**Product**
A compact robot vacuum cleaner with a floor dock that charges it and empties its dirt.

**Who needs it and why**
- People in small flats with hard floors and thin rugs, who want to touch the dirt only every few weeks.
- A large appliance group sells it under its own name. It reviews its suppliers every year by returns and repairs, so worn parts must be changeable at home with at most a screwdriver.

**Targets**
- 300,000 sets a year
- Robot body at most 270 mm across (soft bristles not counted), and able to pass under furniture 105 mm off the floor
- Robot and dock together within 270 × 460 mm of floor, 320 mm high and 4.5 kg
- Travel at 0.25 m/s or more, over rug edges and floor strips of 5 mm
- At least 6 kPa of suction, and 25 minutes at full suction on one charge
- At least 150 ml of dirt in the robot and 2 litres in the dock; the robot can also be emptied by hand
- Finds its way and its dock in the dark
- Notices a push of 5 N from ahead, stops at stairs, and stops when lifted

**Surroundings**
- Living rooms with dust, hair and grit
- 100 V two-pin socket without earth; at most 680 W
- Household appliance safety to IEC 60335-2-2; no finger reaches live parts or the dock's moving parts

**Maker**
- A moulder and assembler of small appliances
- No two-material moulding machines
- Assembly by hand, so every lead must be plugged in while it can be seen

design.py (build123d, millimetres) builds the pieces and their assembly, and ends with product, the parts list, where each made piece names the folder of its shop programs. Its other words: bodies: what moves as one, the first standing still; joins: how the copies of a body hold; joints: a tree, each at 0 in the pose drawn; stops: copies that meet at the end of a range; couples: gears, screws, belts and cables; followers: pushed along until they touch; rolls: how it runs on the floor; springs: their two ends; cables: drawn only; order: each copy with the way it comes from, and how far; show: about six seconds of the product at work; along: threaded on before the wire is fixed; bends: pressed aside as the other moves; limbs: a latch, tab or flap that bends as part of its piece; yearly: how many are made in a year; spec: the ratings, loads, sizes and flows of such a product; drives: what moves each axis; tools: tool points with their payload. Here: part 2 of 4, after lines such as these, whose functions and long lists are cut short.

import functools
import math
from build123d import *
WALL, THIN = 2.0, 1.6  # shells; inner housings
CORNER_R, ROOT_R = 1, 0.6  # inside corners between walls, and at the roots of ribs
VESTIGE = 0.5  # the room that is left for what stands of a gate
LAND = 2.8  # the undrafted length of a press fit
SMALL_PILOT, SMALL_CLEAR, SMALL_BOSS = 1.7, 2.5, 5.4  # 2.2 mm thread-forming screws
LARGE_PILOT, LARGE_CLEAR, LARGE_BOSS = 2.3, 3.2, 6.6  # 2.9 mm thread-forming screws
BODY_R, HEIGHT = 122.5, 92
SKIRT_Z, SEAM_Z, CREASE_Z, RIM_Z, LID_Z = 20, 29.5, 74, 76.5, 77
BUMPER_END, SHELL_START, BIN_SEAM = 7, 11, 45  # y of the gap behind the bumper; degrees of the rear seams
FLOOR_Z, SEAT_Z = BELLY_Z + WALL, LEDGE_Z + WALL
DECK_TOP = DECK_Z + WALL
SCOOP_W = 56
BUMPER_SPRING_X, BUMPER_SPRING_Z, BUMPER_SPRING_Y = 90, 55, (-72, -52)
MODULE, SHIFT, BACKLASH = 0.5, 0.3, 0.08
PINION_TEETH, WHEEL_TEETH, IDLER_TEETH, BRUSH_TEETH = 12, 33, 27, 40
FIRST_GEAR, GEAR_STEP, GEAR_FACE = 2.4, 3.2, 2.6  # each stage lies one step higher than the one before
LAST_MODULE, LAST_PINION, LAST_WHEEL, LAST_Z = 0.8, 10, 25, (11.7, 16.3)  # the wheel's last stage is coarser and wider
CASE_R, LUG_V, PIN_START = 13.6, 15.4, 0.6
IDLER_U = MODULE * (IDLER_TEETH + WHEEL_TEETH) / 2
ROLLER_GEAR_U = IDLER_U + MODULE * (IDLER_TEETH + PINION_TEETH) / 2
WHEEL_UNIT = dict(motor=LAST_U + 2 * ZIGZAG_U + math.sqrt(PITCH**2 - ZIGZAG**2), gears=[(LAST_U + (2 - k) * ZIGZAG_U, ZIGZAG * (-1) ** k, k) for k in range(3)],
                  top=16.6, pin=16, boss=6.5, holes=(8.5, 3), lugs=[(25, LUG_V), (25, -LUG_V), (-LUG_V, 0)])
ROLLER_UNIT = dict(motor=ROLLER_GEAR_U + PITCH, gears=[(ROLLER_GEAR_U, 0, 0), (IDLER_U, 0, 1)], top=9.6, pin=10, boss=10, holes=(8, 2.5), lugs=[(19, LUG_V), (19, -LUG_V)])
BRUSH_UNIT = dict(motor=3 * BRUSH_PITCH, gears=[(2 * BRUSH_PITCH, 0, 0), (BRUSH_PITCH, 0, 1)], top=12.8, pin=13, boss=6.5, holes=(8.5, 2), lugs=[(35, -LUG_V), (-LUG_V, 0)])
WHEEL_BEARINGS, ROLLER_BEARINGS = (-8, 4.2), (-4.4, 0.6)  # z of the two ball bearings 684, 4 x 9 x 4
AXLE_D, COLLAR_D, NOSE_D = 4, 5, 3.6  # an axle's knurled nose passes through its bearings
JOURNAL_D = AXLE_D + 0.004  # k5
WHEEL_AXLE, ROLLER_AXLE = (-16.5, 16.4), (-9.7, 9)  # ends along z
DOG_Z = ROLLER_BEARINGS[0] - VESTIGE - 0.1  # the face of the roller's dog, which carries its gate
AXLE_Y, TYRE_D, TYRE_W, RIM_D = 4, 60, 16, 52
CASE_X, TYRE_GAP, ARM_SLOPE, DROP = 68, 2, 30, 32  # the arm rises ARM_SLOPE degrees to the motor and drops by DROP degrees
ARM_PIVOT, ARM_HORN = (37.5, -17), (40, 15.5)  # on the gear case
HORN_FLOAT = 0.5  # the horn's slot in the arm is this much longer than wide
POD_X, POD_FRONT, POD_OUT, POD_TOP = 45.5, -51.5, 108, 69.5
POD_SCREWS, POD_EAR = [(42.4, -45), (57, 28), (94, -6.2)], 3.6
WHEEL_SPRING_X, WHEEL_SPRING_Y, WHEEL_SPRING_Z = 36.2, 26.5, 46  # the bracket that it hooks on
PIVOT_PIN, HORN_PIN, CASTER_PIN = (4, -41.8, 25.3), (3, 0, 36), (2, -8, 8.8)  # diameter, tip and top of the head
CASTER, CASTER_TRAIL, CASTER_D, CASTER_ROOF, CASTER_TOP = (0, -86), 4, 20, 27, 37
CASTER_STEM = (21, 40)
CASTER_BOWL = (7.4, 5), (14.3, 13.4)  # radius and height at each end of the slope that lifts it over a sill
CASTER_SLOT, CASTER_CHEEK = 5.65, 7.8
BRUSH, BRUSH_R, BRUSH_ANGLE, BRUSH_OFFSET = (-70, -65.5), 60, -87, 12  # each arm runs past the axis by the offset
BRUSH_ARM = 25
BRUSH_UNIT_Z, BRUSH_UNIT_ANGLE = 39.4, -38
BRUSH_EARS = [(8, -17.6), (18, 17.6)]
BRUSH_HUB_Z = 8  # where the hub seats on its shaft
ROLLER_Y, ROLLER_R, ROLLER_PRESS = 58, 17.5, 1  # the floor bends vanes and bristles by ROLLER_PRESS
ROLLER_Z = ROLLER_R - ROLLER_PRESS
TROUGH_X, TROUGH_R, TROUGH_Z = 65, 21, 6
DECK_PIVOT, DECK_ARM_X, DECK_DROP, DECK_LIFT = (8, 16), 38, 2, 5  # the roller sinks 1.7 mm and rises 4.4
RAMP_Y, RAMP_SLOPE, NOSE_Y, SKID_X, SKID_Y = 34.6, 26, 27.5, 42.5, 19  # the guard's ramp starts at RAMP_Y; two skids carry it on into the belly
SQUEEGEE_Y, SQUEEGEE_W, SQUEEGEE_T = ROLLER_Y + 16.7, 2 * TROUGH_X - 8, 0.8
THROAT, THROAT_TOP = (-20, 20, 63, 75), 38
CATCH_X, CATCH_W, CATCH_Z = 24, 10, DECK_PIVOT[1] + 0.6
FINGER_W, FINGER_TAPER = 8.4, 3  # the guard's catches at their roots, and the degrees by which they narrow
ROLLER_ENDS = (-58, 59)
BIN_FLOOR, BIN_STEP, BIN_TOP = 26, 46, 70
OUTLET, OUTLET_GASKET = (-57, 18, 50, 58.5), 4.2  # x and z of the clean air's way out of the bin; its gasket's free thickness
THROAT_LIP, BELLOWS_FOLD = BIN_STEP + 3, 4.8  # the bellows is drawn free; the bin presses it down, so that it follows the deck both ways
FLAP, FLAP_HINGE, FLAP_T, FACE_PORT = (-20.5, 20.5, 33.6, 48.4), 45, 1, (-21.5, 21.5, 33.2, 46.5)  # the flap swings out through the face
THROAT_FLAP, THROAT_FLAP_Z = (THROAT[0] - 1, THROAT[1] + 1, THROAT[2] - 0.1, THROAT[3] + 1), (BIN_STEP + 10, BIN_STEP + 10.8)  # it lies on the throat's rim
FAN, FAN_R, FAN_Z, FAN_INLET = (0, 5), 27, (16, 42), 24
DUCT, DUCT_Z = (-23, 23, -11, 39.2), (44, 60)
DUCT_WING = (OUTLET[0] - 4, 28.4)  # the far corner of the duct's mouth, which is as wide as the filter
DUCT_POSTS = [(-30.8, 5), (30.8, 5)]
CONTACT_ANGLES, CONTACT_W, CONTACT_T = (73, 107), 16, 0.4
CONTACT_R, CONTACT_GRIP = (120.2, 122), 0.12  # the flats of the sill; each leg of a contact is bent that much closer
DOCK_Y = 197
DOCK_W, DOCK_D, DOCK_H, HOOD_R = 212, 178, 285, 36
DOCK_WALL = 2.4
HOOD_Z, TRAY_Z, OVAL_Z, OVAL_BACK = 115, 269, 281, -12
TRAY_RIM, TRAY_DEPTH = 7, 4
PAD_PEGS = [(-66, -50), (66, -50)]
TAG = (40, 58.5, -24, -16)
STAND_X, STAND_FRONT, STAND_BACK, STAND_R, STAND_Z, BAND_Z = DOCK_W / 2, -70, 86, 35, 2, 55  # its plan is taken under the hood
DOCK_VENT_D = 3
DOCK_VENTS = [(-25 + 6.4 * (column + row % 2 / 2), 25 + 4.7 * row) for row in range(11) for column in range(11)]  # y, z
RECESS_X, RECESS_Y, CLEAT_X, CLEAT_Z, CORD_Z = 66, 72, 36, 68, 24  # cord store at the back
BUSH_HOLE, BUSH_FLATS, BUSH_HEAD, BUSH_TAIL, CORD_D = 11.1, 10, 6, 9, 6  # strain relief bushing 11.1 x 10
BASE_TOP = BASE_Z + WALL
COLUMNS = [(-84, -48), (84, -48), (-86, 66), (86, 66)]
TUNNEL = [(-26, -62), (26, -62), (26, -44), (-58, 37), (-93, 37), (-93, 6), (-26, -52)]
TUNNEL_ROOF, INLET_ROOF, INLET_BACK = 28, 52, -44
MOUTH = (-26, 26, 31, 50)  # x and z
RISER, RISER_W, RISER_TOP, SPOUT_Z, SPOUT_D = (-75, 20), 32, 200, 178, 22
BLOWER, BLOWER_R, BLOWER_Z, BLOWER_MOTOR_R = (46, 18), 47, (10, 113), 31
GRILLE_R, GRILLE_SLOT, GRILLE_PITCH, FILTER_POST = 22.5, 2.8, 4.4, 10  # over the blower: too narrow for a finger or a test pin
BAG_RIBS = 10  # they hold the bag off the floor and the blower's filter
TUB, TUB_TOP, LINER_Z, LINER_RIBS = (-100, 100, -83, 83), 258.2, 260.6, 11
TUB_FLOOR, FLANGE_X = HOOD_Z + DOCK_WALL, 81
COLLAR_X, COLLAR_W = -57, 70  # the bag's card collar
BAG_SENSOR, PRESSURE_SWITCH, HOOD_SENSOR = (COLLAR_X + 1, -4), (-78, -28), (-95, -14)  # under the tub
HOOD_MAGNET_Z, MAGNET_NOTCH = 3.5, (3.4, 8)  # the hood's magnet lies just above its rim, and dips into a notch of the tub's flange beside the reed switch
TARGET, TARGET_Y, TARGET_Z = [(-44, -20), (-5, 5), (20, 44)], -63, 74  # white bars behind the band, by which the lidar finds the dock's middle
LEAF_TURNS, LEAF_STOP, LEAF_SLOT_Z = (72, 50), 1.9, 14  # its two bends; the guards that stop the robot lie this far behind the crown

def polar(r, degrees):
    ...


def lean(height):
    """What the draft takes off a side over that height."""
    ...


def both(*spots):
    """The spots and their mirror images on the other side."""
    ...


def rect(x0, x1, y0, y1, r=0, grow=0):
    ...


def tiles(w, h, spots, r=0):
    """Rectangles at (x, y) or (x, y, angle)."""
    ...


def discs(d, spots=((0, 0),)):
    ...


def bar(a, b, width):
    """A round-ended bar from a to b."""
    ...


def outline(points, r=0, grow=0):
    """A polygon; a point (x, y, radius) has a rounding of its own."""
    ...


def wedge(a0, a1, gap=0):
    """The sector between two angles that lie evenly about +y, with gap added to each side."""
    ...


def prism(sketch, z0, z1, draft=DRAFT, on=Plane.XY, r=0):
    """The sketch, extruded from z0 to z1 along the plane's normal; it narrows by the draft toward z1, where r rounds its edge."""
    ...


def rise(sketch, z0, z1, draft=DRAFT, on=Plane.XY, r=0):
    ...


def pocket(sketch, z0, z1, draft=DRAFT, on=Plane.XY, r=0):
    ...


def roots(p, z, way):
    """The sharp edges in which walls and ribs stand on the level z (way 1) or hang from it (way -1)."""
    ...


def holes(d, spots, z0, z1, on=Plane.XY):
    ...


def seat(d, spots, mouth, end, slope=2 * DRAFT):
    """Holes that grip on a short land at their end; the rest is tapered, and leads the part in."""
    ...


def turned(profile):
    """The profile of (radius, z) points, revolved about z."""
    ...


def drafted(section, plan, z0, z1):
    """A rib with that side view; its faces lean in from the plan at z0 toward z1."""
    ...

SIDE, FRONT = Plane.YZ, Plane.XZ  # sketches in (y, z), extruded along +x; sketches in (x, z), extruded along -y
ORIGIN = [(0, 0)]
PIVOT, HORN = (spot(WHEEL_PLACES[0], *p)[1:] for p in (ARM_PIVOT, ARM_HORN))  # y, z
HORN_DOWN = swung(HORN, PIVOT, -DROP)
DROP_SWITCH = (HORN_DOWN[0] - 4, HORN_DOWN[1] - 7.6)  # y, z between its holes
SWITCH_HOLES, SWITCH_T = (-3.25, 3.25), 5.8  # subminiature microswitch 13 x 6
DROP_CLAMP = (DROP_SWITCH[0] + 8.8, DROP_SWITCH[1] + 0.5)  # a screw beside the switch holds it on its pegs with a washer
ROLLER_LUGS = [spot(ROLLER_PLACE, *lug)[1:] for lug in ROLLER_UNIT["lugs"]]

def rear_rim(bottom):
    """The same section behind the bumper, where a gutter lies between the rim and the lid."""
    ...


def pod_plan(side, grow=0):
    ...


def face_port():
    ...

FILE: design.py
def face_sector():
    return prism(wedge(BIN_SEAM, 180 - BIN_SEAM, -0.3), SEAM_Z - 1, HEIGHT)


def make_bin_face():
    with BuildPart() as p:
        add(rear_rim(SEAM_Z) & face_sector())
        depth = RIM_Z - DECK_TOP - 0.1
        radius = SCOOP_W**2 / 8 / depth + depth / 2
        holes(2 * radius, [(0, RIM_Z - depth + radius)], -90, -BODY_R, FRONT)  # finger scoop behind the lid
        pocket(face_port(), -110, -125, 0, FRONT)
    return p.part


def make_port_flap():
    """Glued above its hinge line. The robot's suction shuts it, and the dock's opens it.."""
    with BuildPart() as p:
        rise(rect(*FLAP, 2), 0, FLAP_T, 0)
    return p.part


def make_throat_flap():
    """Its upright edge is glued to the plate in front of the throat. Suction lifts it, and without suction it falls shut."""
    thick, high = THROAT_FLAP_Z[1] - THROAT_FLAP_Z[0], BIN_STEP + 15
    glued = THROAT_FLAP[2] - lean(high - BIN_STEP - 9)  # the plate leans by its draft
    with BuildPart() as p:
        rise(rect(*THROAT_FLAP), *THROAT_FLAP_Z, 0)
        rise(rect(-17, 17, glued, glued + thick), high, THROAT_FLAP_Z[1])
    return p.part


def make_throat_seal():
    """A bellows of one fold, in EPDM of 35 Shore A, so that the deck floats.."""
    foot = THROAT_TOP + 0.6
    fold = (foot + THROAT_LIP) / 2
    slope = math.degrees(math.atan2(BELLOWS_FOLD, fold - foot))
    with BuildPart() as p:
        rise(rect(*THROAT, 2, THIN), THROAT_TOP, foot, 0)
        for wall, mode in ((1.25, Mode.ADD), (0, Mode.SUBTRACT)):
            for end in (foot, THROAT_LIP):
                add(prism(rect(*THROAT, 2, 0.3 + BELLOWS_FOLD + wall), fold, end, slope), mode=mode)
        pocket(rect(*THROAT, 2, 0.3), THROAT_TOP, foot, 0)
    return p.part


def duct_plan(grow=0):
    x0, x1, y0, y1 = DUCT
    x2, y2 = DUCT_WING
    return outline([(x0 - grow, y0 - grow, 14 + grow), (x1 + grow, y0 - grow, 14 + grow), (x1 + grow, y1), (x2 - grow, y1), (x2 - grow, y2 - grow), (x0 - grow, y2 - grow)])


def make_fan_duct():
    with BuildPart() as p:
        rise(duct_plan(), DUCT_Z[0], DUCT_Z[1] - 1.2)
        rise(bar(*DUCT_POSTS, 6), DUCT_Z[0], DUCT_Z[0] + WALL, 0)
        pocket(duct_plan(-WALL) & rect(-70, 50, -50, DUCT[3] - WALL), DUCT_Z[1], DUCT_Z[0] + THIN, r=THIN / 2)
        pocket(rect(*OUTLET[:2], DUCT[3] - 4, DUCT[3] + 1), DUCT_Z[1], OUTLET[2] - 0.5)
        holes(FAN_INLET, [FAN], DUCT_Z[0], DUCT_Z[1])
        holes(SMALL_CLEAR, DUCT_POSTS, DUCT_Z[0], DUCT_Z[1])
    return p.part


def make_duct_cover():
    with BuildPart() as p:
        rise(duct_plan(), DUCT_Z[1] - 1.2, DUCT_Z[1] + 0.4, 0)
        inner = lambda grow: duct_plan(grow) & rect(-70, 50, -50, DUCT[3] - WALL + grow + 1.9)
        rise(inner(-WALL - 0.15) - inner(-WALL - 1.35), DUCT_Z[1] - 1.2, DUCT_Z[1] - 2.4, 0)
    return p.part


def flat(sketch, thickness):
    """A pad or gasket cut from sheet."""
    with BuildPart() as p:
        extrude(sketch, amount=thickness, dir=(0, 0, 1))
    return p.part


def make_outlet_gasket():
    return flat(rect(*OUTLET, 2, 3) - rect(*OUTLET, 2, -1), OUTLET_GASKET)


def make_fan_gasket():
    return flat(discs(FAN_INLET + 8) - discs(FAN_INLET), 3)


def make_fan_pad():
    return flat(discs(2 * FAN_R - 6) - discs(2 * FAN_R - 20), 4)


def make_battery_pad():
    return flat(tiles(40, 12, ORIGIN, 2), 1.5)


def make_exhaust_foam():
    """It damps the jet where it strikes the wheel pod."""
    return flat(tiles(28, 10, ORIGIN, 1), 3)


def make_contact():
    """A plated clip over the rear sill."""
    inner, outer, t, top = CONTACT_R[0] + CONTACT_GRIP, CONTACT_R[1] - CONTACT_GRIP, CONTACT_T, SEAM_Z - 0.5
    with BuildPart() as p:
        section = outline([(inner - t, SEAT_Z + 0.3), (inner - t, top + t, 2 * t), (outer + t, top + t, 2 * t), (outer + t, SKIRT_Z + 1.6), (outer, SKIRT_Z + 1.6), (outer, top, t), (inner, top, t), (inner, SEAT_Z + 0.3)])
        rise(section, -CONTACT_W / 2, CONTACT_W / 2, 0, FRONT)
    return p.part

# ======== Gear units
def teeth(count, shift, gap_first, module=MODULE):
    """Involute teeth of 20 degrees; along +x lies a gap or a tooth."""
    pitch_r, angle = module * count / 2, math.radians(20)
    base, tip, root = pitch_r * math.cos(angle), pitch_r + module * (1 + shift), pitch_r - module * (1.25 - shift)
    involute = lambda a: math.tan(a) - a
    thick = module * (math.pi / 2 + 2 * shift * math.tan(angle)) - BACKLASH / 2
    half = lambda r: math.degrees(thick / 2 / pitch_r + involute(angle) - involute(math.acos(min(base / r, 1))))
    start, step = max(base, root + 0.1), 360 / count
    radii = start, (start + tip) / 2, tip
    edges = []
    for k in range(count):
        mid = step * (k + gap_first / 2)
        up, down = ([polar(r, mid + way * half(r)) for r in radii] for way in (-1, 1))
        feet = polar(root, mid - half(start)), polar(root, mid + half(start)), polar(root, mid + step - half(start))
        edges += [Edge.make_line(feet[0], up[0]), Edge.make_three_point_arc(*up), Edge.make_line(up[2], down[2]), Edge.make_three_point_arc(*down[::-1]), Edge.make_line(down[0], feet[1]), Edge.make_line(*feet[1:])]
    return Face(Wire(edges))


def stage_z(stage):
    return FIRST_GEAR + GEAR_STEP * stage


def pinion(shaft):
    with BuildPart() as p:
        rise(teeth(PINION_TEETH, SHIFT, False), 0, GEAR_FACE + 0.6, 0)
        holes(shaft - 0.04, ORIGIN, 0, GEAR_FACE + 0.6)
    return p.part


def cluster(count):
    """A wheel with the next stage's pinion on it, free on a 2 mm pin."""
    with BuildPart() as p:
        rise(teeth(count, -SHIFT, True), 0, GEAR_FACE, 0)
        rise(teeth(PINION_TEETH, SHIFT, False), GEAR_FACE, GEAR_STEP + GEAR_FACE + 0.4, 0)
        holes(2.1, ORIGIN, 0, 2 * GEAR_STEP)
    return p.part


def pin_start(stage):
    """The third pin stands higher, since its gear reaches up to the cover."""
    return PIN_START + (stage == 2)


def make_pinion():
    return pinion(2)


def make_roller_pinion():
    return pinion(2.3)


def make_acetal_gear():
    return cluster(WHEEL_TEETH)


def make_nylon_gear():
    return cluster(WHEEL_TEETH)


def make_first_brush_gear():
    return cluster(BRUSH_TEETH)


def make_second_brush_gear():
    return cluster(BRUSH_TEETH)


def make_third_gear():
    """It carries the coarse pinion of the wheel's last stage."""
    high = LAST_Z[1] - stage_z(2)
    with BuildPart() as p:
        rise(teeth(WHEEL_TEETH, -SHIFT, True), 0, GEAR_FACE, 0)
        rise(teeth(LAST_PINION, SHIFT, False, LAST_MODULE), GEAR_FACE, high, 0)
        holes(2.1, ORIGIN, 0, high)
    return p.part


def make_wheel_gear():
    face = LAST_Z[1] - LAST_Z[0]
    with BuildPart() as p:
        rise(teeth(LAST_WHEEL, -SHIFT, True, LAST_MODULE), 0, face, 0)
        pocket(discs(14) - discs(8.6), face, 2.4, 0)
        holes(AXLE_D - 0.05, ORIGIN, 0, face)
    return p.part


def make_roller_gear():
    with BuildPart() as p:
        rise(teeth(WHEEL_TEETH, SHIFT, True), 0, GEAR_STEP, 0)
        holes(AXLE_D - 0.05, ORIGIN, 0, GEAR_STEP)
    return p.part


def make_idler():
    with BuildPart() as p:
        rise(teeth(IDLER_TEETH, -SHIFT, True), 0, GEAR_STEP - 0.2, 0)
        holes(2.1, ORIGIN, 0, GEAR_STEP)
    return p.part


def make_brush_shaft():
    """The side brush's last gear, with its journal and a square for the hub."""
    z, end = stage_z(2), BRUSH_UNIT_Z - BRUSH_HUB_Z
    with BuildPart() as p:
        rise(teeth(BRUSH_TEETH, -SHIFT, True), z, z + GEAR_STEP, 0)
        rise(discs(5), z, 2)
        rise(discs(7.4 + 2 * lean(2)), z + GEAR_STEP, end - 4)
        rise(tiles(5, 5, [(0, 0, BRUSH_UNIT_ANGLE - BRUSH_ANGLE)], 0.6), end - 4, end)
        pocket(discs(2.7), 2, end - 9)
        pocket(discs(SMALL_PILOT), end, end - 9)
    return p.part


def case_plan(unit, grow=0):
    return bar((0, 0), (unit["motor"], 0), 2 * (CASE_R + grow))


def gear_case(unit, through=False):
    """The tub of a gear unit, with the motor's seat and the bosses of the gear pins."""
    top, (spread, thread) = unit["top"], unit["holes"]
    with BuildPart() as p:
        rise(case_plan(unit), 0, top)
        rise(discs(SMALL_BOSS, unit["lugs"]), 0, top)
        pocket(case_plan(unit, -1.7), top, THIN, r=THIN / 2)
        for u, v, stage in unit["gears"]:
            rise(discs(4.6, [(u, v)]), THIN, stage_z(stage) - 0.15)
        if unit is ROLLER_UNIT:  # the first wheel runs close by the idler's pin
            holes(MODULE * (WHEEL_TEETH + 2) + 0.3, [(ROLLER_GEAR_U, 0)], FIRST_GEAR - 0.15, top)
        for u, v, stage in unit["gears"]:
            seat(1.97, [(u, v)], max(stage_z(stage), 4), pin_start(stage))
        holes(unit["boss"] + 0.1, [(unit["motor"], 0)], 0, THIN)
        holes(thread + 0.2, [(unit["motor"], v) for v in (-spread, spread)], 0, THIN)
        if through:
            pocket(discs(SMALL_CLEAR + 0.2, unit["lugs"]), top, 0)
        else:
            pocket(discs(SMALL_PILOT, unit["lugs"]), top, top - 6)
            pocket(discs(2.6, unit["lugs"]), 0, top - 7)
    return p.part


def bearing_boss(bearings):
    """Adds the seats of two ball bearings 684, with a shoulder between them; each grips with six crush ribs."""
    low, high = bearings[0], bearings[1] + 4
    rise(discs(12.6), 0, low)
    rise(discs(12.6), THIN, high)
    for mouth, end in ((low, low + 4), (high, high - 4)):
        pocket(discs(7.7), mouth, 0)
        seat(8.91, ORIGIN, mouth, end, 15)
        pocket(discs(9.7) & tiles(12, 3.4, [(0, 0, a) for a in (0, 60, 120)]), mouth, end, 2)


def gear_cover(unit, pin_hole=1.97):
    top = unit["top"]
    with BuildPart() as p:
        rise(case_plan(unit, -lean(top)) + discs(SMALL_BOSS, unit["lugs"]), top, top + THIN, 0)
        rise(case_plan(unit, -1.8) - case_plan(unit, -2.8), top, top - 0.7, 0)  # the lip that keeps the grease in
        for u, v, stage in unit["gears"]:
            reach = GEAR_STEP - 0.2 if u == IDLER_U else LAST_Z[1] - stage_z(2) if stage == 2 else GEAR_STEP + GEAR_FACE + 0.4
            rise(discs(4.6, [(u, v)]), top, stage_z(stage) + reach + 0.15)
            holes(pin_hole, [(u, v)], 0, pin_start(stage) + unit["pin"] + 0.05)
        holes(SMALL_CLEAR, unit["lugs"], top, top + THIN)
    return p.part


def horn_slot(grow=0):
    """The tip of the horn's pin lies in a slot that points at the pivot: its flanks take the spring's pull, and its length the scatter between arm and cover."""
    d = HORN_PIN[0] + 0.04 + 2 * grow
    with BuildSketch() as s:
        with Locations(ARM_HORN):
            SlotCenterToCenter(HORN_FLOAT, d, math.degrees(math.atan2(ARM_HORN[1] - ARM_PIVOT[1], ARM_HORN[0] - ARM_PIVOT[0])))
    return s.sketch


@functools.cache
def make_left_arm():
    top = WHEEL_UNIT["top"]
    with BuildPart() as p:
        add(gear_case(WHEEL_UNIT))
        bearing_boss(WHEEL_BEARINGS)
        fillet([e for e in roots(p, 0, -1) + roots(p, THIN, 1) if 6 < math.hypot((e @ 0.5).X, (e @ 0.5).Y) < 7], ROOT_R)
        rise(discs(8.6, [ARM_PIVOT]) + tiles(6.4, 2.4, [(ARM_PIVOT[0], -CASE_R - 0.4)]) + discs(6.8, [ARM_HORN]), 0, top)
        seat(PIVOT_PIN[0] - 0.04, [ARM_PIVOT], top, 0)
        pocket(horn_slot(), 0, top, 0)
        pocket(horn_slot(lean(top - LAND) + 0.04), top, LAND)  # leads the pin in
    return p.part


@functools.cache
def make_left_arm_cover():
    """The pivot's pin locates it and the horn's pin clocks it; the gear pins, which are fast in the arm, slip into it."""
    top = WHEEL_UNIT["top"]
    with BuildPart() as p:
        add(gear_cover(WHEEL_UNIT, pin_hole=2.12))
        rise(bar(ARM_PIVOT, (ARM_PIVOT[0], 3 - CASE_R), 8.2) + bar(ARM_HORN, (ARM_HORN[0], CASE_R - 3), 6.4), top, top + THIN, 0)
        rise(discs(7.4, [ARM_PIVOT]), top + THIN, CASE_X - POD_X - THIN - 0.3)  # thrust face
        rise(discs(6, [ARM_HORN]), top + THIN, CASE_X - POD_X - THIN - 0.8)
        for place, pin in ((ARM_PIVOT, PIVOT_PIN), (ARM_HORN, HORN_PIN)):
            holes(pin[0] - 0.04, [place], top, CASE_X)
    return p.part


def mirrored(part, plane):
    with BuildPart() as p:
        add(part)
        mirror(about=plane, mode=Mode.REPLACE)
    return p.part


def make_right_arm():
    return mirrored(make_left_arm(), Plane.XZ)


def make_right_arm_cover():
    return mirrored(make_left_arm_cover(), Plane.XZ)


def make_roller_case():
    with BuildPart() as p:
        add(gear_case(ROLLER_UNIT, through=True))
        bearing_boss(ROLLER_BEARINGS)
    return p.part


def make_roller_case_cover():
    return gear_cover(ROLLER_UNIT)

def make_brush_case():
    with BuildPart() as p:
        add(gear_case(BRUSH_UNIT))
        rise(discs(8.4), THIN, stage_z(2) - 0.15)
        pocket(rect(0, 5, -5, 5), stage_z(2), stage_z(1) - 0.4)  # half of the bush clears the second gear; the other half takes the thrust on the last gear's face
        for u, v in BRUSH_EARS:
            rise(bar((u, math.copysign(CASE_R + 1, v)), (u, v), 5.6), 0, WALL, 0)
        pocket(discs(5.08 + 2 * lean(GEAR_STEP)), stage_z(2), 1.85 - VESTIGE)  # the journal's end, which carries the gate, runs free
        holes(SMALL_CLEAR, BRUSH_EARS, 0, WALL)
    return p.part


def make_brush_case_cover():
    top = BRUSH_UNIT["top"]
    with BuildPart() as p:
        add(gear_cover(BRUSH_UNIT))
        rise(discs(10.6), top, stage_z(2) + GEAR_STEP + 0.15)
        rise(discs(10.6), top + THIN, top + 4.4)
        holes(7.55, ORIGIN, 0, top + 5)
    return p.part


def axle_profile(ends, bearings, gear_z, stock=0):
    """Nose, journal, collar and the gear's seat."""
    nose, journal, collar, r = NOSE_D / 2, JOURNAL_D / 2 + stock, COLLAR_D / 2, AXLE_D / 2
    return [(0, ends[0]), (nose - 0.3, ends[0]), (nose, ends[0] + 0.3), (nose, bearings[0] - 0.3), (journal, bearings[0] + 0.1), (journal, bearings[1] + 4), (collar, bearings[1] + 4),
            (collar, gear_z), (r, gear_z), (r, ends[1] - 0.3), (r - 0.3, ends[1]), (0, ends[1])]


def make_wheel_axle():
    """Knurled under the gear and under the wheel."""
    return turned(axle_profile(WHEEL_AXLE, WHEEL_BEARINGS, LAST_Z[0]))


def pin_profile(d, start, end):
    """A pin with a flat head at its end."""
    r = d / 2
    return [(0, start), (r - 0.3, start), (r, start + 0.3), (r, end - 1), (r + 0.8, end - 1), (r + 0.8, end), (0, end)]


def make_horn_pin():
    """Knurled in the arm's cover; its head keeps the spring's hook on."""
    return turned(pin_profile(*HORN_PIN))


def make_pivot_pin():
    """Knurled in the arm's cover; its head bears on the pod and keeps the arm from sliding outward."""
    return turned(pin_profile(*PIVOT_PIN))


def make_roller_axle():
    """Knurled under the gear and under the dog."""
    return turned(axle_profile(ROLLER_AXLE, ROLLER_BEARINGS, stage_z(1)))


# ======== Wheels
def make_wheel():
    """Its inner side lies at z = 0 and its outer at -TYRE_W."""
    r, hub = RIM_D / 2, WHEEL_BEARINGS[0] + TYRE_GAP - 0.3
    with BuildPart() as p:
        add(turned([(0, hub), (3.9, hub), (4, -9.5, CORNER_R), (r - 2.15, -9.5, CORNER_R), (r - 2, 0), (r - 0.18, 0), (r, -TYRE_W + 1.2, ROOT_R), (r + 1.2, -TYRE_W + 1.2), (r + 1.2, -TYRE_W), (r - 1.8, -TYRE_W), (r - 2, -11.5), (4, -11.5), (3.9, -TYRE_W), (0, -TYRE_W)]))
        rise(tiles(r - 4, 1.4, [(*polar(r / 2 + 1, a), a) for a in range(0, 360, 60)]), -11.5, -TYRE_W + 0.6)
        fillet(roots(p, -11.5, -1), ROOT_R)
        holes(NOSE_D - 0.05, ORIGIN, WHEEL_AXLE[0] + TYRE_GAP, 0)
        pocket(discs(NOSE_D + 0.3), hub, hub - 3, 3)  # leads the axle in
    return p.part


def make_tyre():
    """Stretched over the rim."""
    r, blocks = RIM_D / 2, 18
    with BuildPart() as p:
        add(turned([(r - 0.8, 0), (TYRE_D / 2, 0, 1), (TYRE_D / 2, -TYRE_W + 1.2, 1), (r - 0.6, -TYRE_W + 1.2)]))
        for start, z in ((0.25, 0), (0.75, -TYRE_W)):  # two staggered rows of tread
            angles = [360 * (k + start) / blocks for k in range(blocks)]
            pocket(tiles(3.2, 3.4, [(*polar(TYRE_D / 2, a), a) for a in angles]), z, 0.6 - TYRE_W / 2, 0)
    return p.part


def pod_window():
    """The horn's pin meets its front edge with the wheel up and its rear edge with the wheel down."""
    return rect(HORN[0] - 1.5, HORN_DOWN[0] + 1.5, HORN_DOWN[1] - 2, HORN[1] + 2)


def pod_notch(side):
    """The motor's lead leaves through the front wall; its 6-way JST PH plug, 13.8 x 4.5, passes face on."""
    return tiles(15, 7, [(side * 94.5, PIVOT[1] + 11)], 1)


def drop_switch_pegs():
    return [(DROP_SWITCH[0] + dy, DROP_SWITCH[1]) for dy in SWITCH_HOLES]


@functools.cache
def make_left_pod():
    hook_y, deck_y = WHEEL_SPRING_Y, DECK_PIVOT[0]
    with BuildPart() as p:
        rise(pod_plan(1), SEAT_Z, POD_TOP)
        rise(discs(6, POD_SCREWS) + tiles(6, 6, [(POD_X, POD_SCREWS[0][1]), (POD_SCREWS[1][0], 25), (POD_SCREWS[2][0], -9.2)]), SEAT_Z, SEAT_Z + POD_EAR)
        rise(tiles(4, 8, [(POD_X + 0.3, PIVOT[0]), (POD_OUT - 0.5, PIVOT[0])]), SEAT_Z, PIVOT[1] + 4)
        # the bracket that the spring hooks on, and the foot that keeps the roller deck's pivot in its seat
        rise(outline([(WHEEL_SPRING_X - 3, hook_y - 1.2), (POD_X, hook_y - 1.2), (POD_X, 23.5), (POD_X + 2.4, 23.5), (POD_X + 2.4, hook_y + 1.2), (WHEEL_SPRING_X - 3, hook_y + 1.2)]), SEAT_Z, WHEEL_SPRING_Z + 4)
        rise(outline([(DECK_ARM_X + 2, SEAT_Z), (POD_X + 1, SEAT_Z), (POD_X + 1, SEAT_Z + 5), (DECK_ARM_X + 2, SEAT_Z + 2)]), -deck_y - 1.2, -deck_y + 1.2, 0, FRONT)
        rise(tiles(3.6, 2.4, [(DECK_ARM_X + 3.8, deck_y)]), SEAT_Z, DECK_PIVOT[1] + 2.15)
        pocket(tiles(1.2, 5, [(WHEEL_SPRING_X, hook_y)]), WHEEL_SPRING_Z + 4, WHEEL_SPRING_Z, 0)
        rise(tiles(12, 5, [(DROP_SWITCH[0], DROP_SWITCH[1] + 1)]), POD_X + 1, POD_X, 0, SIDE)
        rise(discs(2, drop_switch_pegs()), POD_X, POD_X - 5.6, 0, SIDE)
        rise(discs(4.6, [DROP_CLAMP]), POD_X + 1, POD_X - SWITCH_T, on=SIDE)
        rise(discs(6, [(BUMPER_SPRING_X, BUMPER_SPRING_Z)]), -POD_FRONT - 1, -BUMPER_SPRING_Y[1], 0, FRONT)
        rise(discs(3.6, [(BUMPER_SPRING_X, BUMPER_SPRING_Z)]), -BUMPER_SPRING_Y[1], 4 - BUMPER_SPRING_Y[1], 3, FRONT)
        pocket(pod_plan(1, -THIN), SEAT_Z, POD_TOP - THIN, r=THIN / 2)
        pocket(pod_window(), POD_X - 1, POD_X + 3, 0, SIDE)
        holes(PIVOT_PIN[0] + 0.2, [PIVOT], POD_X - 3, POD_OUT + 3, SIDE)
        pocket(discs(SMALL_PILOT, [DROP_CLAMP]), POD_X - SWITCH_T, POD_X + 0.8, on=SIDE)
        holes(SMALL_CLEAR, POD_SCREWS, SEAT_Z, SEAT_Z + POD_EAR)
        pocket(pod_notch(1), -POD_FRONT - 4, -POD_FRONT + 1, 0, FRONT)
    return p.part


def make_right_pod():
    return mirrored(make_left_pod(), Plane.YZ)


def coil(outer, wire, length):
    """A coil spring at its fitted length."""
    return turned([(outer / 2 - wire, 0), (outer / 2, 0), (outer / 2, length), (outer / 2 - wire, length)])


SPRING_HOOK = (WHEEL_SPRING_Y - 1.5, WHEEL_SPRING_Z)
SPRING_WAY = Vector(0, SPRING_HOOK[0] - HORN[0], SPRING_HOOK[1] - HORN[1])
# 4 N on a lever of 32 mm: the weight keeps the arm on its stop up to 0.095 N m at the wheel
WHEEL_SPRING = dict(wire=0.55, outer=5.4, active_coils=40, free_length=29.5, fitted_length=round(SPRING_WAY.length - 2, 1), ends="hooks")
BUMPER_SPRING = dict(wire=0.35, outer=4.6, active_coils=12, free_length=24, fitted_length=BUMPER_SPRING_Y[1] - BUMPER_SPRING_Y[0], ends="closed")


def make_wheel_spring():
    return coil(*(WHEEL_SPRING[k] for k in ("outer", "wire", "fitted_length")))


def make_bumper_spring():
    return coil(*(BUMPER_SPRING[k] for k in ("outer", "wire", "fitted_length")))


def caster_pin_hole(d):
    return discs(d, [(CASTER_TRAIL, CASTER_D / 2)])


def make_caster_fork():
    """A bowl, with a tunnel for the roller."""
    ceiling, ((r0, z0), (r1, z1)) = CASTER_STEM[0] + 1.2, CASTER_BOWL
    front = CASTER_TRAIL - CASTER_D / 2 - 0.8
    tunnel = prism(rect(-CASTER_CHEEK - 0.1, CASTER_CHEEK + 0.1, front - WALL, 20, WALL), 0, ceiling + WALL)
    with BuildPart() as p:
        add(turned([(0, z0), (r0, z0), (r1, z1), (r1 + 0.1, ceiling), (0, ceiling)]))
        hollow = turned([(0, z0 + 2.8), (r0, z0 + 2.8), (r1 - 1.8, z1 + 0.6), (r1 - 1.7, ceiling), (0, ceiling)])
        hollow = (hollow - tunnel - prism(rect(-20, 20, CASTER_TRAIL - 3.3, CASTER_TRAIL + 3.3), 0, CASTER_D / 2 + 3.3)).solid()
        add(hollow.fillet(ROOT_R, hollow.edges().filter_by(GeomType.HYPERBOLA)), mode=Mode.SUBTRACT)  # rounded where the tunnel stands on the bowl
        add(tunnel & turned([(0, ceiling), (r1 + 0.1, ceiling), (r1, ceiling + WALL), (0, ceiling + WALL)]))
        rise(discs(8.4), ceiling + WALL, CASTER_ROOF - 0.1, 2)
        pocket(rect(-CASTER_SLOT, CASTER_SLOT, front, 20), 0, ceiling, r=CORNER_R)
        holes(3.95, ORIGIN, ceiling, CASTER_ROOF)
        pocket(caster_pin_hole(1.96), -20, 20, 0, SIDE)
        pocket(caster_pin_hole(4), CASTER_CHEEK, 20, 0, SIDE)
    return p.part


def make_caster_roller():
    """Only its hub runs on the fork; the rim, which carries the gate, stands back."""
    r, hub = CASTER_D / 2, CASTER_SLOT - 0.35
    rim = hub - VESTIGE
    with BuildPart() as p:
        add(turned([(1.1, -hub), (2.6, -hub), (2.7, -1), (r - 2.4, -1), (r - 2.3, -rim), (r - 0.83, -rim), (r + 0.25, 0, 15), (r - 0.83, rim), (r - 2.3, rim), (r - 2.4, 1), (2.7, 1), (2.6, hub), (1.1, hub)]))
    return p.part


def caster_stem_profile(groove):
    z0, z1 = CASTER_STEM
    neck = [(2, CASTER_TOP + 0.1), (1.6, CASTER_TOP + 0.1), (1.6, CASTER_TOP + 0.75), (2, CASTER_TOP + 0.75)]  # for a clip DIN 6799 3.2
    return [(0, z0), (3.3, z0), (3.3, z0 + 1.2), (2, z0 + 1.2)] + neck * groove + [(2, z1 - 0.4), (1.6, z1), (0, z1)]


def make_caster_pin():
    """Knurled in the fork, under its head."""
    return turned(pin_profile(*CASTER_PIN))


def make_caster_stem():
    return turned(caster_stem_profile(True))


# ======== Side brush
def brush_arms(sketch, half):
    """The side view of one arm, made solid three times round the hub."""
    return [Rot(0, 0, a) * prism(sketch, -BRUSH_OFFSET - half, -BRUSH_OFFSET + half, 0, FRONT) for a in (0, 120, 240)]


def make_brush_hub():
    with BuildPart() as p:
        add(turned([(0, BRUSH_HUB_Z - 1.6), (3, BRUSH_HUB_Z - 1.6), (3.1, 5), (5, 5), (5.5, 7), (15, 7), (15, 10, 1), (5.5, 10), (5.2, BRUSH_HUB_Z + 4), (0, BRUSH_HUB_Z + 4)]))
        add(brush_arms(outline([(0, 7), (10, 7), (BRUSH_ARM - 7, 2.5), (BRUSH_ARM, 2.5), (BRUSH_ARM, 6.3), (BRUSH_ARM - 6, 6.5), (11, 10), (0, 10)]), 2.6))
        for end, half in ((BRUSH_ARM, 1.13), (BRUSH_ARM - 4, 1.7)):  # sockets of the tufts and of their fused roots
            add(brush_arms(rect(BRUSH_ARM - 6, end, 2.5, 5), half), mode=Mode.SUBTRACT)
        pocket(tiles(5.1, 5.1, ORIGIN, 0.6), BRUSH_HUB_Z, BRUSH_HUB_Z + 4, 0)
        holes(SMALL_CLEAR, ORIGIN, 5, BRUSH_HUB_Z)
    return p.part


def make_tuft():
    tip = math.sqrt(BRUSH_R**2 - BRUSH_OFFSET**2)
    with BuildPart() as p:
        rise(rect(-1.65, 1.65, 2.8, 5), BRUSH_ARM - 6, BRUSH_ARM - 4.05, 0, SIDE)
        rise(rect(-1.1, 1.1, 2.8, 5), BRUSH_ARM - 6, BRUSH_ARM + 1, 0, SIDE)
        loft([SIDE.offset(x) * rect(-w / 2, w / 2, z, z + h) for x, w, z, h in ((BRUSH_ARM + 1, 2.2, 2.8, 2.2), (BRUSH_ARM + 12, 2.6, 0.8, 2), (tip, 3.6, 0.1, 1.6))], ruled=True)
    return p.part


# ======== Roller and its deck
def arch(r, bottom):
    return outline([(ROLLER_Y - r - lean(ROLLER_Z - bottom), bottom), (ROLLER_Y + r + lean(ROLLER_Z - bottom), bottom), (ROLLER_Y + r, ROLLER_Z), (ROLLER_Y - r, ROLLER_Z)]) + (discs(2 * r, [(ROLLER_Y, ROLLER_Z)]) & rect(0, 100, ROLLER_Z, 50))


def make_roller_deck():
    y, z = DECK_PIVOT
    front, back = ROLLER_Y - TROUGH_R, ROLLER_Y + TROUGH_R
    plan = rect(-TROUGH_X, TROUGH_X, front, back)
    arm = discs(4, [(y, z)]) + outline([(y, z - 2), (front + 2, z - 2), (front + 2, z + 6), (y, z + 2)])  # with the deck down, it lies on the chassis
    with BuildPart() as p:
        add(prism(arch(TROUGH_R, z), -TROUGH_X, TROUGH_X, 0, SIDE) & prism(rect(-TROUGH_X, TROUGH_X + 5, 0, 100), z, 50))
        rise(plan, z, TROUGH_Z)
        rise(rect(*THROAT, 2, THIN + 0.3), ROLLER_Z + 5, THROAT_TOP)
        for lug_y, lug_z in ROLLER_LUGS:
            add(prism(rect(TROUGH_X - 9.6, TROUGH_X + 2, lug_y - 2.7, lug_y + 2.7, 0.8), lug_z - 10, lug_z + 2.7) & prism(plan, 0, 50, 0))
        for side in (1, -1):
            for end in (z + 8, z - 2):
                add(drafted(arm, rect(side * (DECK_ARM_X - 1.5), side * (DECK_ARM_X + 1.5), y - 3, front + 1.5), z, end))
            rise(discs(4, [(y, z)]), side * DECK_ARM_X, side * (DECK_ARM_X + 5.6), 0, SIDE)
            for way in (1, -1):  # ledges for the guard's catches, ramped both ways so that a pull takes the guard off
                edge = ROLLER_Y + way * TROUGH_R
                rise(outline([(edge - way, z + 1), (edge - way * 0.2, z + 1), (edge + way * 0.8, z), (edge + way * 0.8, z - 1), (edge - way * 0.2, z - 4), (edge - way, z - 4)]), side * CATCH_X - CATCH_W / 2, side * CATCH_X + CATCH_W / 2, 0, SIDE)
        room = (prism(arch(TROUGH_R - 2, TROUGH_Z), -TROUGH_X, TROUGH_X, 0, SIDE) & prism(rect(-TROUGH_X + 1.8, TROUGH_X - 1.8, 0, 100), TROUGH_Z, 50)).solid()
        add(room.fillet(CORNER_R, room.edges().filter_by(lambda e: abs(e.center().X) > TROUGH_X / 2 and e.center().Z > TROUGH_Z + 1)), mode=Mode.SUBTRACT)
        pocket(rect(*THROAT, 2, 0.2), ROLLER_Z, THROAT_TOP)
        pocket(arch(6.35, 0), TROUGH_X - 4, TROUGH_X + 1, 0, SIDE)
        pocket(tiles(6, 10.45, [(1 - TROUGH_X, ROLLER_Y)]), TROUGH_Z, ROLLER_Z + 5.1)
        pocket(discs(SMALL_PILOT, ROLLER_LUGS), TROUGH_X, TROUGH_X - 8.4, on=SIDE)
    return p.part


def at_catches(profile):
    """The profile of (distance outside the trough, z) points, at each of the guard's four catches."""
    widths = prism(tiles(FINGER_W, 60, both((CATCH_X, ROLLER_Y))), TROUGH_Z - WALL, CATCH_Z + 4, FINGER_TAPER)
    sections = [outline([(ROLLER_Y + way * (TROUGH_R + out), z) for out, z in profile]) for way in (1, -1)]
    return [one for section in sections for one in (prism(section, -TROUGH_X, TROUGH_X, 0, SIDE) & widths).solids()]


def catch_windows():
    """The room under the guard's four barbs."""
    return at_catches([(-0.85, TROUGH_Z - WALL), (1.05, TROUGH_Z - WALL), (0.95, CATCH_Z), (-0.2, CATCH_Z)])


def ramp_z(y):
    """The underside of the guard's nose and skids."""
    return TROUGH_Z - WALL + (RAMP_Y - y) * math.tan(math.radians(RAMP_SLOPE))


def make_roller_guard():
    z, hook = TROUGH_Z - WALL, CATCH_Z
    with BuildPart() as p:
        ears = tiles(CATCH_W + 1, 8, both((CATCH_X, ROLLER_Y + TROUGH_R - 1.6)))
        rise(rect(-TROUGH_X, TROUGH_X, RAMP_Y, ROLLER_Y + TROUGH_R) + ears + tiles(8, 10, [(-TROUGH_X - 2.8, ROLLER_Y)]), z, TROUGH_Z, 0)
        rise(outline([(RAMP_Y, z), (RAMP_Y, TROUGH_Z), (NOSE_Y, ramp_z(NOSE_Y) + 1.6), (NOSE_Y, ramp_z(NOSE_Y))]), -TROUGH_X, TROUGH_X, 0, SIDE)  # nose
        skid = outline([(RAMP_Y, z), (RAMP_Y, TROUGH_Z), (NOSE_Y, ramp_z(SKID_Y)), (SKID_Y, ramp_z(SKID_Y) + 1.2), (SKID_Y, ramp_z(SKID_Y))])
        add(drafted(skid, tiles(WALL + 0.2, 60, both((SKID_X, RAMP_Y))), z, hook))
        runner = outline([(RAMP_Y + 2, z), (RAMP_Y + 12, 0), (SQUEEGEE_Y - 2, 0), (SQUEEGEE_Y + 3, z)])  # on these the deck rides on the floor
        add(drafted(runner, tiles(WALL, 60, both((TROUGH_X - 2, ROLLER_Y))), z, -1))
        rise(tiles(SQUEEGEE_W, 1.4, [(0, SQUEEGEE_Y - 0.7)]), z, 2.2, 0)  # backs the squeegee
        rise(tiles(WALL, 9.6, [(-TROUGH_X + 1, ROLLER_Y)]), TROUGH_Z, ROLLER_Z - 5.1)  # carries the roller's cap
        rise(tiles(WALL, 9.6, [(-TROUGH_X - 5.6, ROLLER_Y)]), TROUGH_Z, ROLLER_Z + 2)  # keeps the roller on its dog
        rise(tiles(1.4, 6, both(*[(TROUGH_X - 2.7, ROLLER_Y + dy) for dy in (-11, 11)])), TROUGH_Z, TROUGH_Z + 3)  # locate it between the deck's end walls
        pocket(rect(-TROUGH_X + 5, TROUGH_X - 4, ROLLER_Y - 14.5, ROLLER_Y + 14.5, 2), z, TROUGH_Z, 0)
        add(at_catches([(0.25, TROUGH_Z), (2.4, TROUGH_Z), (2.1, hook + 3), (1.3, hook + 3), (0.25, hook + 0.6)]))
        add(catch_windows(), mode=Mode.SUBTRACT)
    return p.part


def make_squeegee():
    return flat(tiles(SQUEEGEE_W, TROUGH_Z - WALL, ORIGIN), SQUEEGEE_T)


ROLLER_LENGTH = ROLLER_ENDS[1] - ROLLER_ENDS[0]


def make_roller_core():
    """The driven end, with its square bore, lies at z = 0."""
    with BuildPart() as p:
        rise(discs(17), 0, ROLLER_LENGTH)
        pocket(tiles(10, 10, ORIGIN, 2), 0, ROLLER_LENGTH - 7)
        pocket(discs(11) - discs(6.4), ROLLER_LENGTH, ROLLER_LENGTH - 5)
        holes(2.96, ORIGIN, ROLLER_LENGTH - 6, ROLLER_LENGTH)
    return p.part


def make_roller_vanes():
    """Three rubber vanes, and between them three channels for the bristle strips."""
    with BuildPart() as p:
        rise(discs(20), 0, ROLLER_LENGTH, 0)
        rise(tiles(ROLLER_R - 9, 1.4, [(*polar((ROLLER_R + 9) / 2, a), a) for a in (0, 120, 240)]), 0, ROLLER_LENGTH, 0)
        rise(tiles(4, 4.6, [(*polar(10.6, a), a) for a in (60, 180, 300)]), 0, ROLLER_LENGTH, 0)
        pocket(tiles(4, 1.96, [(*polar(12.2, a), a) for a in (60, 180, 300)]), 0, ROLLER_LENGTH, 0)
        pocket(discs(16.6), 0, ROLLER_LENGTH)
    return p.part


def make_bristle_strip():
    return flat(outline([(10.2, -1), (13, -1), (ROLLER_R, -1.4), (ROLLER_R, 1.4), (13, 1), (10.2, 1)]), ROLLER_LENGTH)


def make_roller_dog():
    with BuildPart() as p:
        rise(tiles(9.7, 9.7, ORIGIN, 2), DOG_Z, ROLLER_AXLE[0])
        chamfer(p.edges().group_by(Axis.Z)[0], 0.6)
        holes(NOSE_D - 0.05, ORIGIN, DOG_Z, ROLLER_AXLE[0])
    return p.part


def make_roller_cap():
    """Holds a ball bearing 683 at z = 0 and sits square in the deck's end wall."""
    with BuildPart() as p:
        rise(tiles(10, 10, ORIGIN, 1.5), 0, 10.2)
        holes(6.91, ORIGIN, 0, 3)
        pocket(discs(7.6) & tiles(12, 2.6, [(0, 0, a) for a in (0, 60, 120)]), 0, 3, 2)  # leaves six crush ribs
        holes(5.4, ORIGIN, 0, 3.6)  # its floor keeps the pin in the roller
        pocket(tiles(6.4, 6.4, ORIGIN, 1), 10.2, 5.2)
    return p.part


# ======== Dock
def hood_plan(grow=0):
    return rect(-DOCK_W / 2, DOCK_W / 2, -DOCK_D / 2, DOCK_D / 2, HOOD_R, grow)


def oval_plan(z, grow=0):
    """The raised oval at the hood's front, at that height."""
    return rect(-DOCK_W / 2, DOCK_W / 2, -DOCK_D / 2, OVAL_BACK + lean(OVAL_Z - HOOD_Z), HOOD_R, grow - lean(z - HOOD_Z))


def make_hood():
    floor = TRAY_Z - TRAY_DEPTH
    tray = hood_plan(-TRAY_RIM - lean(TRAY_Z - HOOD_Z)) & rect(-120, 120, -DOCK_D / 2 + HOOD_R, 120)
    with BuildPart() as p:
        rise(hood_plan(), HOOD_Z, TRAY_Z)
        rise(oval_plan(TRAY_Z), TRAY_Z, OVAL_Z)
        pocket(hood_plan(-DOCK_WALL), HOOD_Z, TRAY_Z - DOCK_WALL, r=DOCK_WALL / 2)
        rise(tray, TRAY_Z - DOCK_WALL, floor - DOCK_WALL, 35)
        fillet(roots(p, TRAY_Z - DOCK_WALL, -1), DOCK_WALL / 2)
        pocket(oval_plan(floor - DOCK_WALL, -DOCK_WALL - 0.4), floor - DOCK_WALL, OVAL_Z - WALL, r=DOCK_WALL / 2)
        add(prism(tray, TRAY_Z, floor, 45, r=DOCK_WALL / 2) - prism(oval_plan(floor), floor, TRAY_Z), mode=Mode.SUBTRACT)
        fillet([e for e in roots(p, floor, 1) if e.center().Y < 0 and abs(e.center().X) < DOCK_W / 2 - 15], DOCK_WALL / 2)  # behind the oval
        rise(tiles(2.6, THIN, both((DOCK_W / 2 - 3.9, 0), (DOCK_W / 2 - 3.9, 40))), TRAY_Z - DOCK_WALL, LINER_Z + WALL)
        holes(4.1, PAD_PEGS, OVAL_Z - WALL, OVAL_Z)
        pocket(bar((0, -8), (0, 0), 6.2), 0, 1, 0, Plane(HOOD_MAGNET))  # the magnet's seat, open to the rim
    return p.part


def make_top_pad():
    top = DOCK_H - 0.6
    with BuildPart() as p:
        rise(oval_plan(OVAL_Z, -0.3), OVAL_Z, top, 0)
        fillet(p.edges().group_by(Axis.Z)[-1], 3.2)
        rise(rect(*TAG, 0.8), top - 1, DOCK_H, 0)
        pocket(oval_plan(OVAL_Z, -3), OVAL_Z, top - WALL, 20)
        rise(discs(4, PAD_PEGS), top - WALL, OVAL_Z - WALL, 0)
        holes(2, PAD_PEGS, OVAL_Z - WALL, top - WALL)
    return p.part


def make_hood_liner():
    """The ceiling of the bag's chamber. Its ribs bear the suction, and its skirt props the tub's rim.."""
    ribs, inset = tiles(1.4, 200, [(x, 0) for x in range(-75, 76, 25)]), DOCK_WALL + lean(TRAY_Z - HOOD_Z) + 0.2
    with BuildPart() as p:
        rise(hood_plan(-inset) & rect(-120, 120, -120, DOCK_D / 2 - inset - 0.3), LINER_Z, LINER_Z + WALL, 0)  # the edge with the gate stands back
        rise(tub_plan(-DOCK_WALL - 0.5), LINER_Z, LINER_Z - LINER_RIBS)
        pocket(tub_plan(-DOCK_WALL - 2.1) - ribs, LINER_Z - LINER_RIBS, LINER_Z)
        fillet(roots(p, LINER_Z, -1), CORNER_R)
    return p.part


def tub_plan(grow=0):
    """At the tub's rim."""
    return rect(*TUB, 30, grow + lean(TUB_TOP - HOOD_Z))


def make_hood_gasket():
    return flat(tub_plan(0.2) - tub_plan(-DOCK_WALL - 0.4), 3.5)


def riser_plan(z, grow=0, r=6):
    half = RISER_W / 2
    return rect(RISER[0] - half, RISER[0] + half, RISER[1] - half, RISER[1] + half, r, grow - lean(z - TUNNEL_ROOF))


def make_bag_tub():
    floor = TUB_FLOOR
    rows = [GRILLE_PITCH * (k + 0.5) for k in range(-5, 5)]
    grille = (tiles(60, GRILLE_SLOT, [(BLOWER[0], BLOWER[1] + y) for y in rows]) & discs(2 * GRILLE_R, [BLOWER])) - tiles(2, 60, [BLOWER]) - discs(FILTER_POST + 2, [BLOWER])
    with BuildPart() as p:
        rise(tub_plan(), TUB_TOP, HOOD_Z)
        rise(hood_plan(-DOCK_WALL - 0.3) - rect(-FLANGE_X, FLANGE_X, -100, 100), HOOD_Z, floor, 0)  # this flange shuts the stand, and centres the hood
        fillet(roots(p, floor, 1), DOCK_WALL / 2)
        pocket(tub_plan(-DOCK_WALL), TUB_TOP, floor, r=DOCK_WALL / 2)
        for way in (1, -1):  # the track of the bag's collar; its lips back the collar above and below the spout
            x, y = COLLAR_X - lean(SPOUT_Z - floor), RISER[1] + way * (COLLAR_W / 2 + 0.3)
            rise(outline([(x - 4, y), (x + 2, y), (x + 2, y - way * 6), (x + 5, y - way * 6), (x + 5, y + way * 3), (x - 4, y + way * 3)]), floor, SPOUT_Z + 18)
        # the bag lies on ribs; its air passes between them and over the ring of the blower's filter
        rise(discs(64, [BLOWER]), floor, floor + 4)
        rise(tiles(16, THIN, [(BLOWER[0] + x, BLOWER[1] + y, a) for a in range(0, 360, 45) for x, y in [polar(38.5, a)]]), floor, floor + BAG_RIBS)
        pocket(discs(60, [BLOWER]), floor + 4, floor)
        rise(discs(FILTER_POST, [BLOWER]), floor, floor + BAG_RIBS)
        pocket(discs(FILTER_POST - 4, [BLOWER]), HOOD_Z, floor + BAG_RIBS - WALL)
        rise(tiles(34, THIN, [(-22, y) for y in range(-60, 61, 24)]) + tiles(THIN, 34, [(x, -52) for x in (12, 36, 60)]), floor, floor + BAG_RIBS)
        for ribs in (tiles(WALL, 124, [(x, -1) for x in (-42, -22)]), tiles(90, WALL, [(23, -46)])):  # they stiffen the floor against the suction
            rise(ribs, HOOD_Z, HOOD_Z - 10)
        for span in TARGET:
            rise(rect(*span, TARGET_Y - 1.2, TARGET_Y + 1.2), HOOD_Z, TARGET_Z)
        add(prism(discs(2 * BLOWER_R + 4, [BLOWER]), HOOD_Z, BLOWER_Z[1] - 4) - prism(discs(2 * BLOWER_R + 0.6, [BLOWER]), BLOWER_Z[1] - 4, HOOD_Z))
        fillet(roots(p, HOOD_Z, -1) + [e for e in roots(p, floor, 1) if e.center().X > COLLAR_X + 10], ROOT_R)  # the collar's track stays square
        holes(LARGE_CLEAR, COLUMNS, HOOD_Z, floor)
        pocket(grille + riser_plan(HOOD_Z, 0.4, 3.5) + tiles(12.2, 6.2, [BAG_SENSOR]) + discs(4.1, [PRESSURE_SWITCH]), HOOD_Z, floor, 0)
        pocket(tiles(*MAGNET_NOTCH, [(DOCK_WALL - DOCK_W / 2, HOOD_SENSOR[1])], CORNER_R), HOOD_Z, floor, 0)
    return p.part


def stand_plan(grow=0, z=HOOD_Z):
    return rect(-STAND_X, STAND_X, STAND_FRONT, STAND_BACK, STAND_R, grow - lean(HOOD_Z - z))


def recess_plan(grow=0):
    """At the floor."""
    return rect(-RECESS_X, RECESS_X, RECESS_Y, 120, 6, grow)


def recess_y(z):
    return RECESS_Y + lean(z - STAND_Z)


def stand_body(grow=0):
    return prism(stand_plan(grow), HOOD_Z, STAND_Z) - prism(recess_plan(-grow), STAND_Z, HOOD_Z)


def band_room():
    return prism(rect(-120, 120, -120, STAND_FRONT + STAND_R), BAND_Z, HOOD_Z + 1, 0)


def leaf_slots():
    return tiles(16.6, 9, [(x, STAND_FRONT) for x, y in (polar((DOCK_Y + STAND_FRONT) / math.sin(math.radians(a)), a) for a in CONTACT_ANGLES)])


CLEAT_HOLES = [(x, CLEAT_Z + dz) for x in (-CLEAT_X, CLEAT_X) for dz in (-6, 6)]
CLEAT_Y = RECESS_Y + 1.2  # the cleats' flat seats


def cord_hole():
    return discs(BUSH_HOLE, [(0, CORD_Z)]) & tiles(20, BUSH_FLATS, [(0, CORD_Z)])


def make_dock_stand():
    with BuildPart() as p:
        add(stand_body())
        room = stand_body(-DOCK_WALL).solid()
        beside_recess = room.edges().filter_by(lambda e: abs(e.center().Z - (STAND_Z + HOOD_Z) / 2) < 1 and abs(e.center().X) < RECESS_X + 4).group_by(Axis.Y)[-1]
        add(room.fillet(DOCK_WALL / 2, beside_recess), mode=Mode.SUBTRACT)
        # ribs that stand on the base
        add(prism(tiles(12, 1.8, both((STAND_X - 3.5, -30), (STAND_X - 3.5, 50))), BASE_TOP, BASE_TOP + 14) & stand_body(-1))
        add(band_room(), mode=Mode.SUBTRACT)
        holes(DOCK_VENT_D, DOCK_VENTS, STAND_X - 5, STAND_X + 1, SIDE)
        pocket(rect(*MOUTH, 5, 0.1), -STAND_FRONT - 5, -STAND_FRONT + 1, 0, FRONT)
        pocket(leaf_slots(), STAND_Z, LEAF_SLOT_Z, 0)
        rise(tiles(14, 26, both((CLEAT_X, CLEAT_Z)), 3), -RECESS_Y, -CLEAT_Y, 0, FRONT)
        pocket(discs(LARGE_CLEAR, CLEAT_HOLES) + cord_hole(), -RECESS_Y + 5, -RECESS_Y - 2, 0, FRONT)
    return p.part


def make_band():
    """Dark, but clear to the infrared beacon behind it."""
    with BuildPart() as p:
        rise(stand_plan(), HOOD_Z, BAND_Z)
        add(band_room(), mode=Mode.INTERSECT)
        lap = prism(stand_plan(1 - DOCK_WALL, BAND_Z + 2), BAND_Z + 2, BAND_Z) + prism(stand_plan(-DOCK_WALL - 0.05, BAND_Z), BAND_Z, BAND_Z - 2)
        pocket(stand_plan(-DOCK_WALL), HOOD_Z, BAND_Z)
        add(lap & prism(rect(-120, 120, -120, STAND_FRONT + STAND_R), 0, HOOD_Z, 0))  # lies behind the stand's edge
        pocket(stand_plan(-DOCK_WALL - 1.4, BAND_Z), BAND_Z + 2, BAND_Z - 2, 0)
    return p.part

def tunnel_plan(grow=0):
    return outline(TUNNEL, 3 + grow, grow)
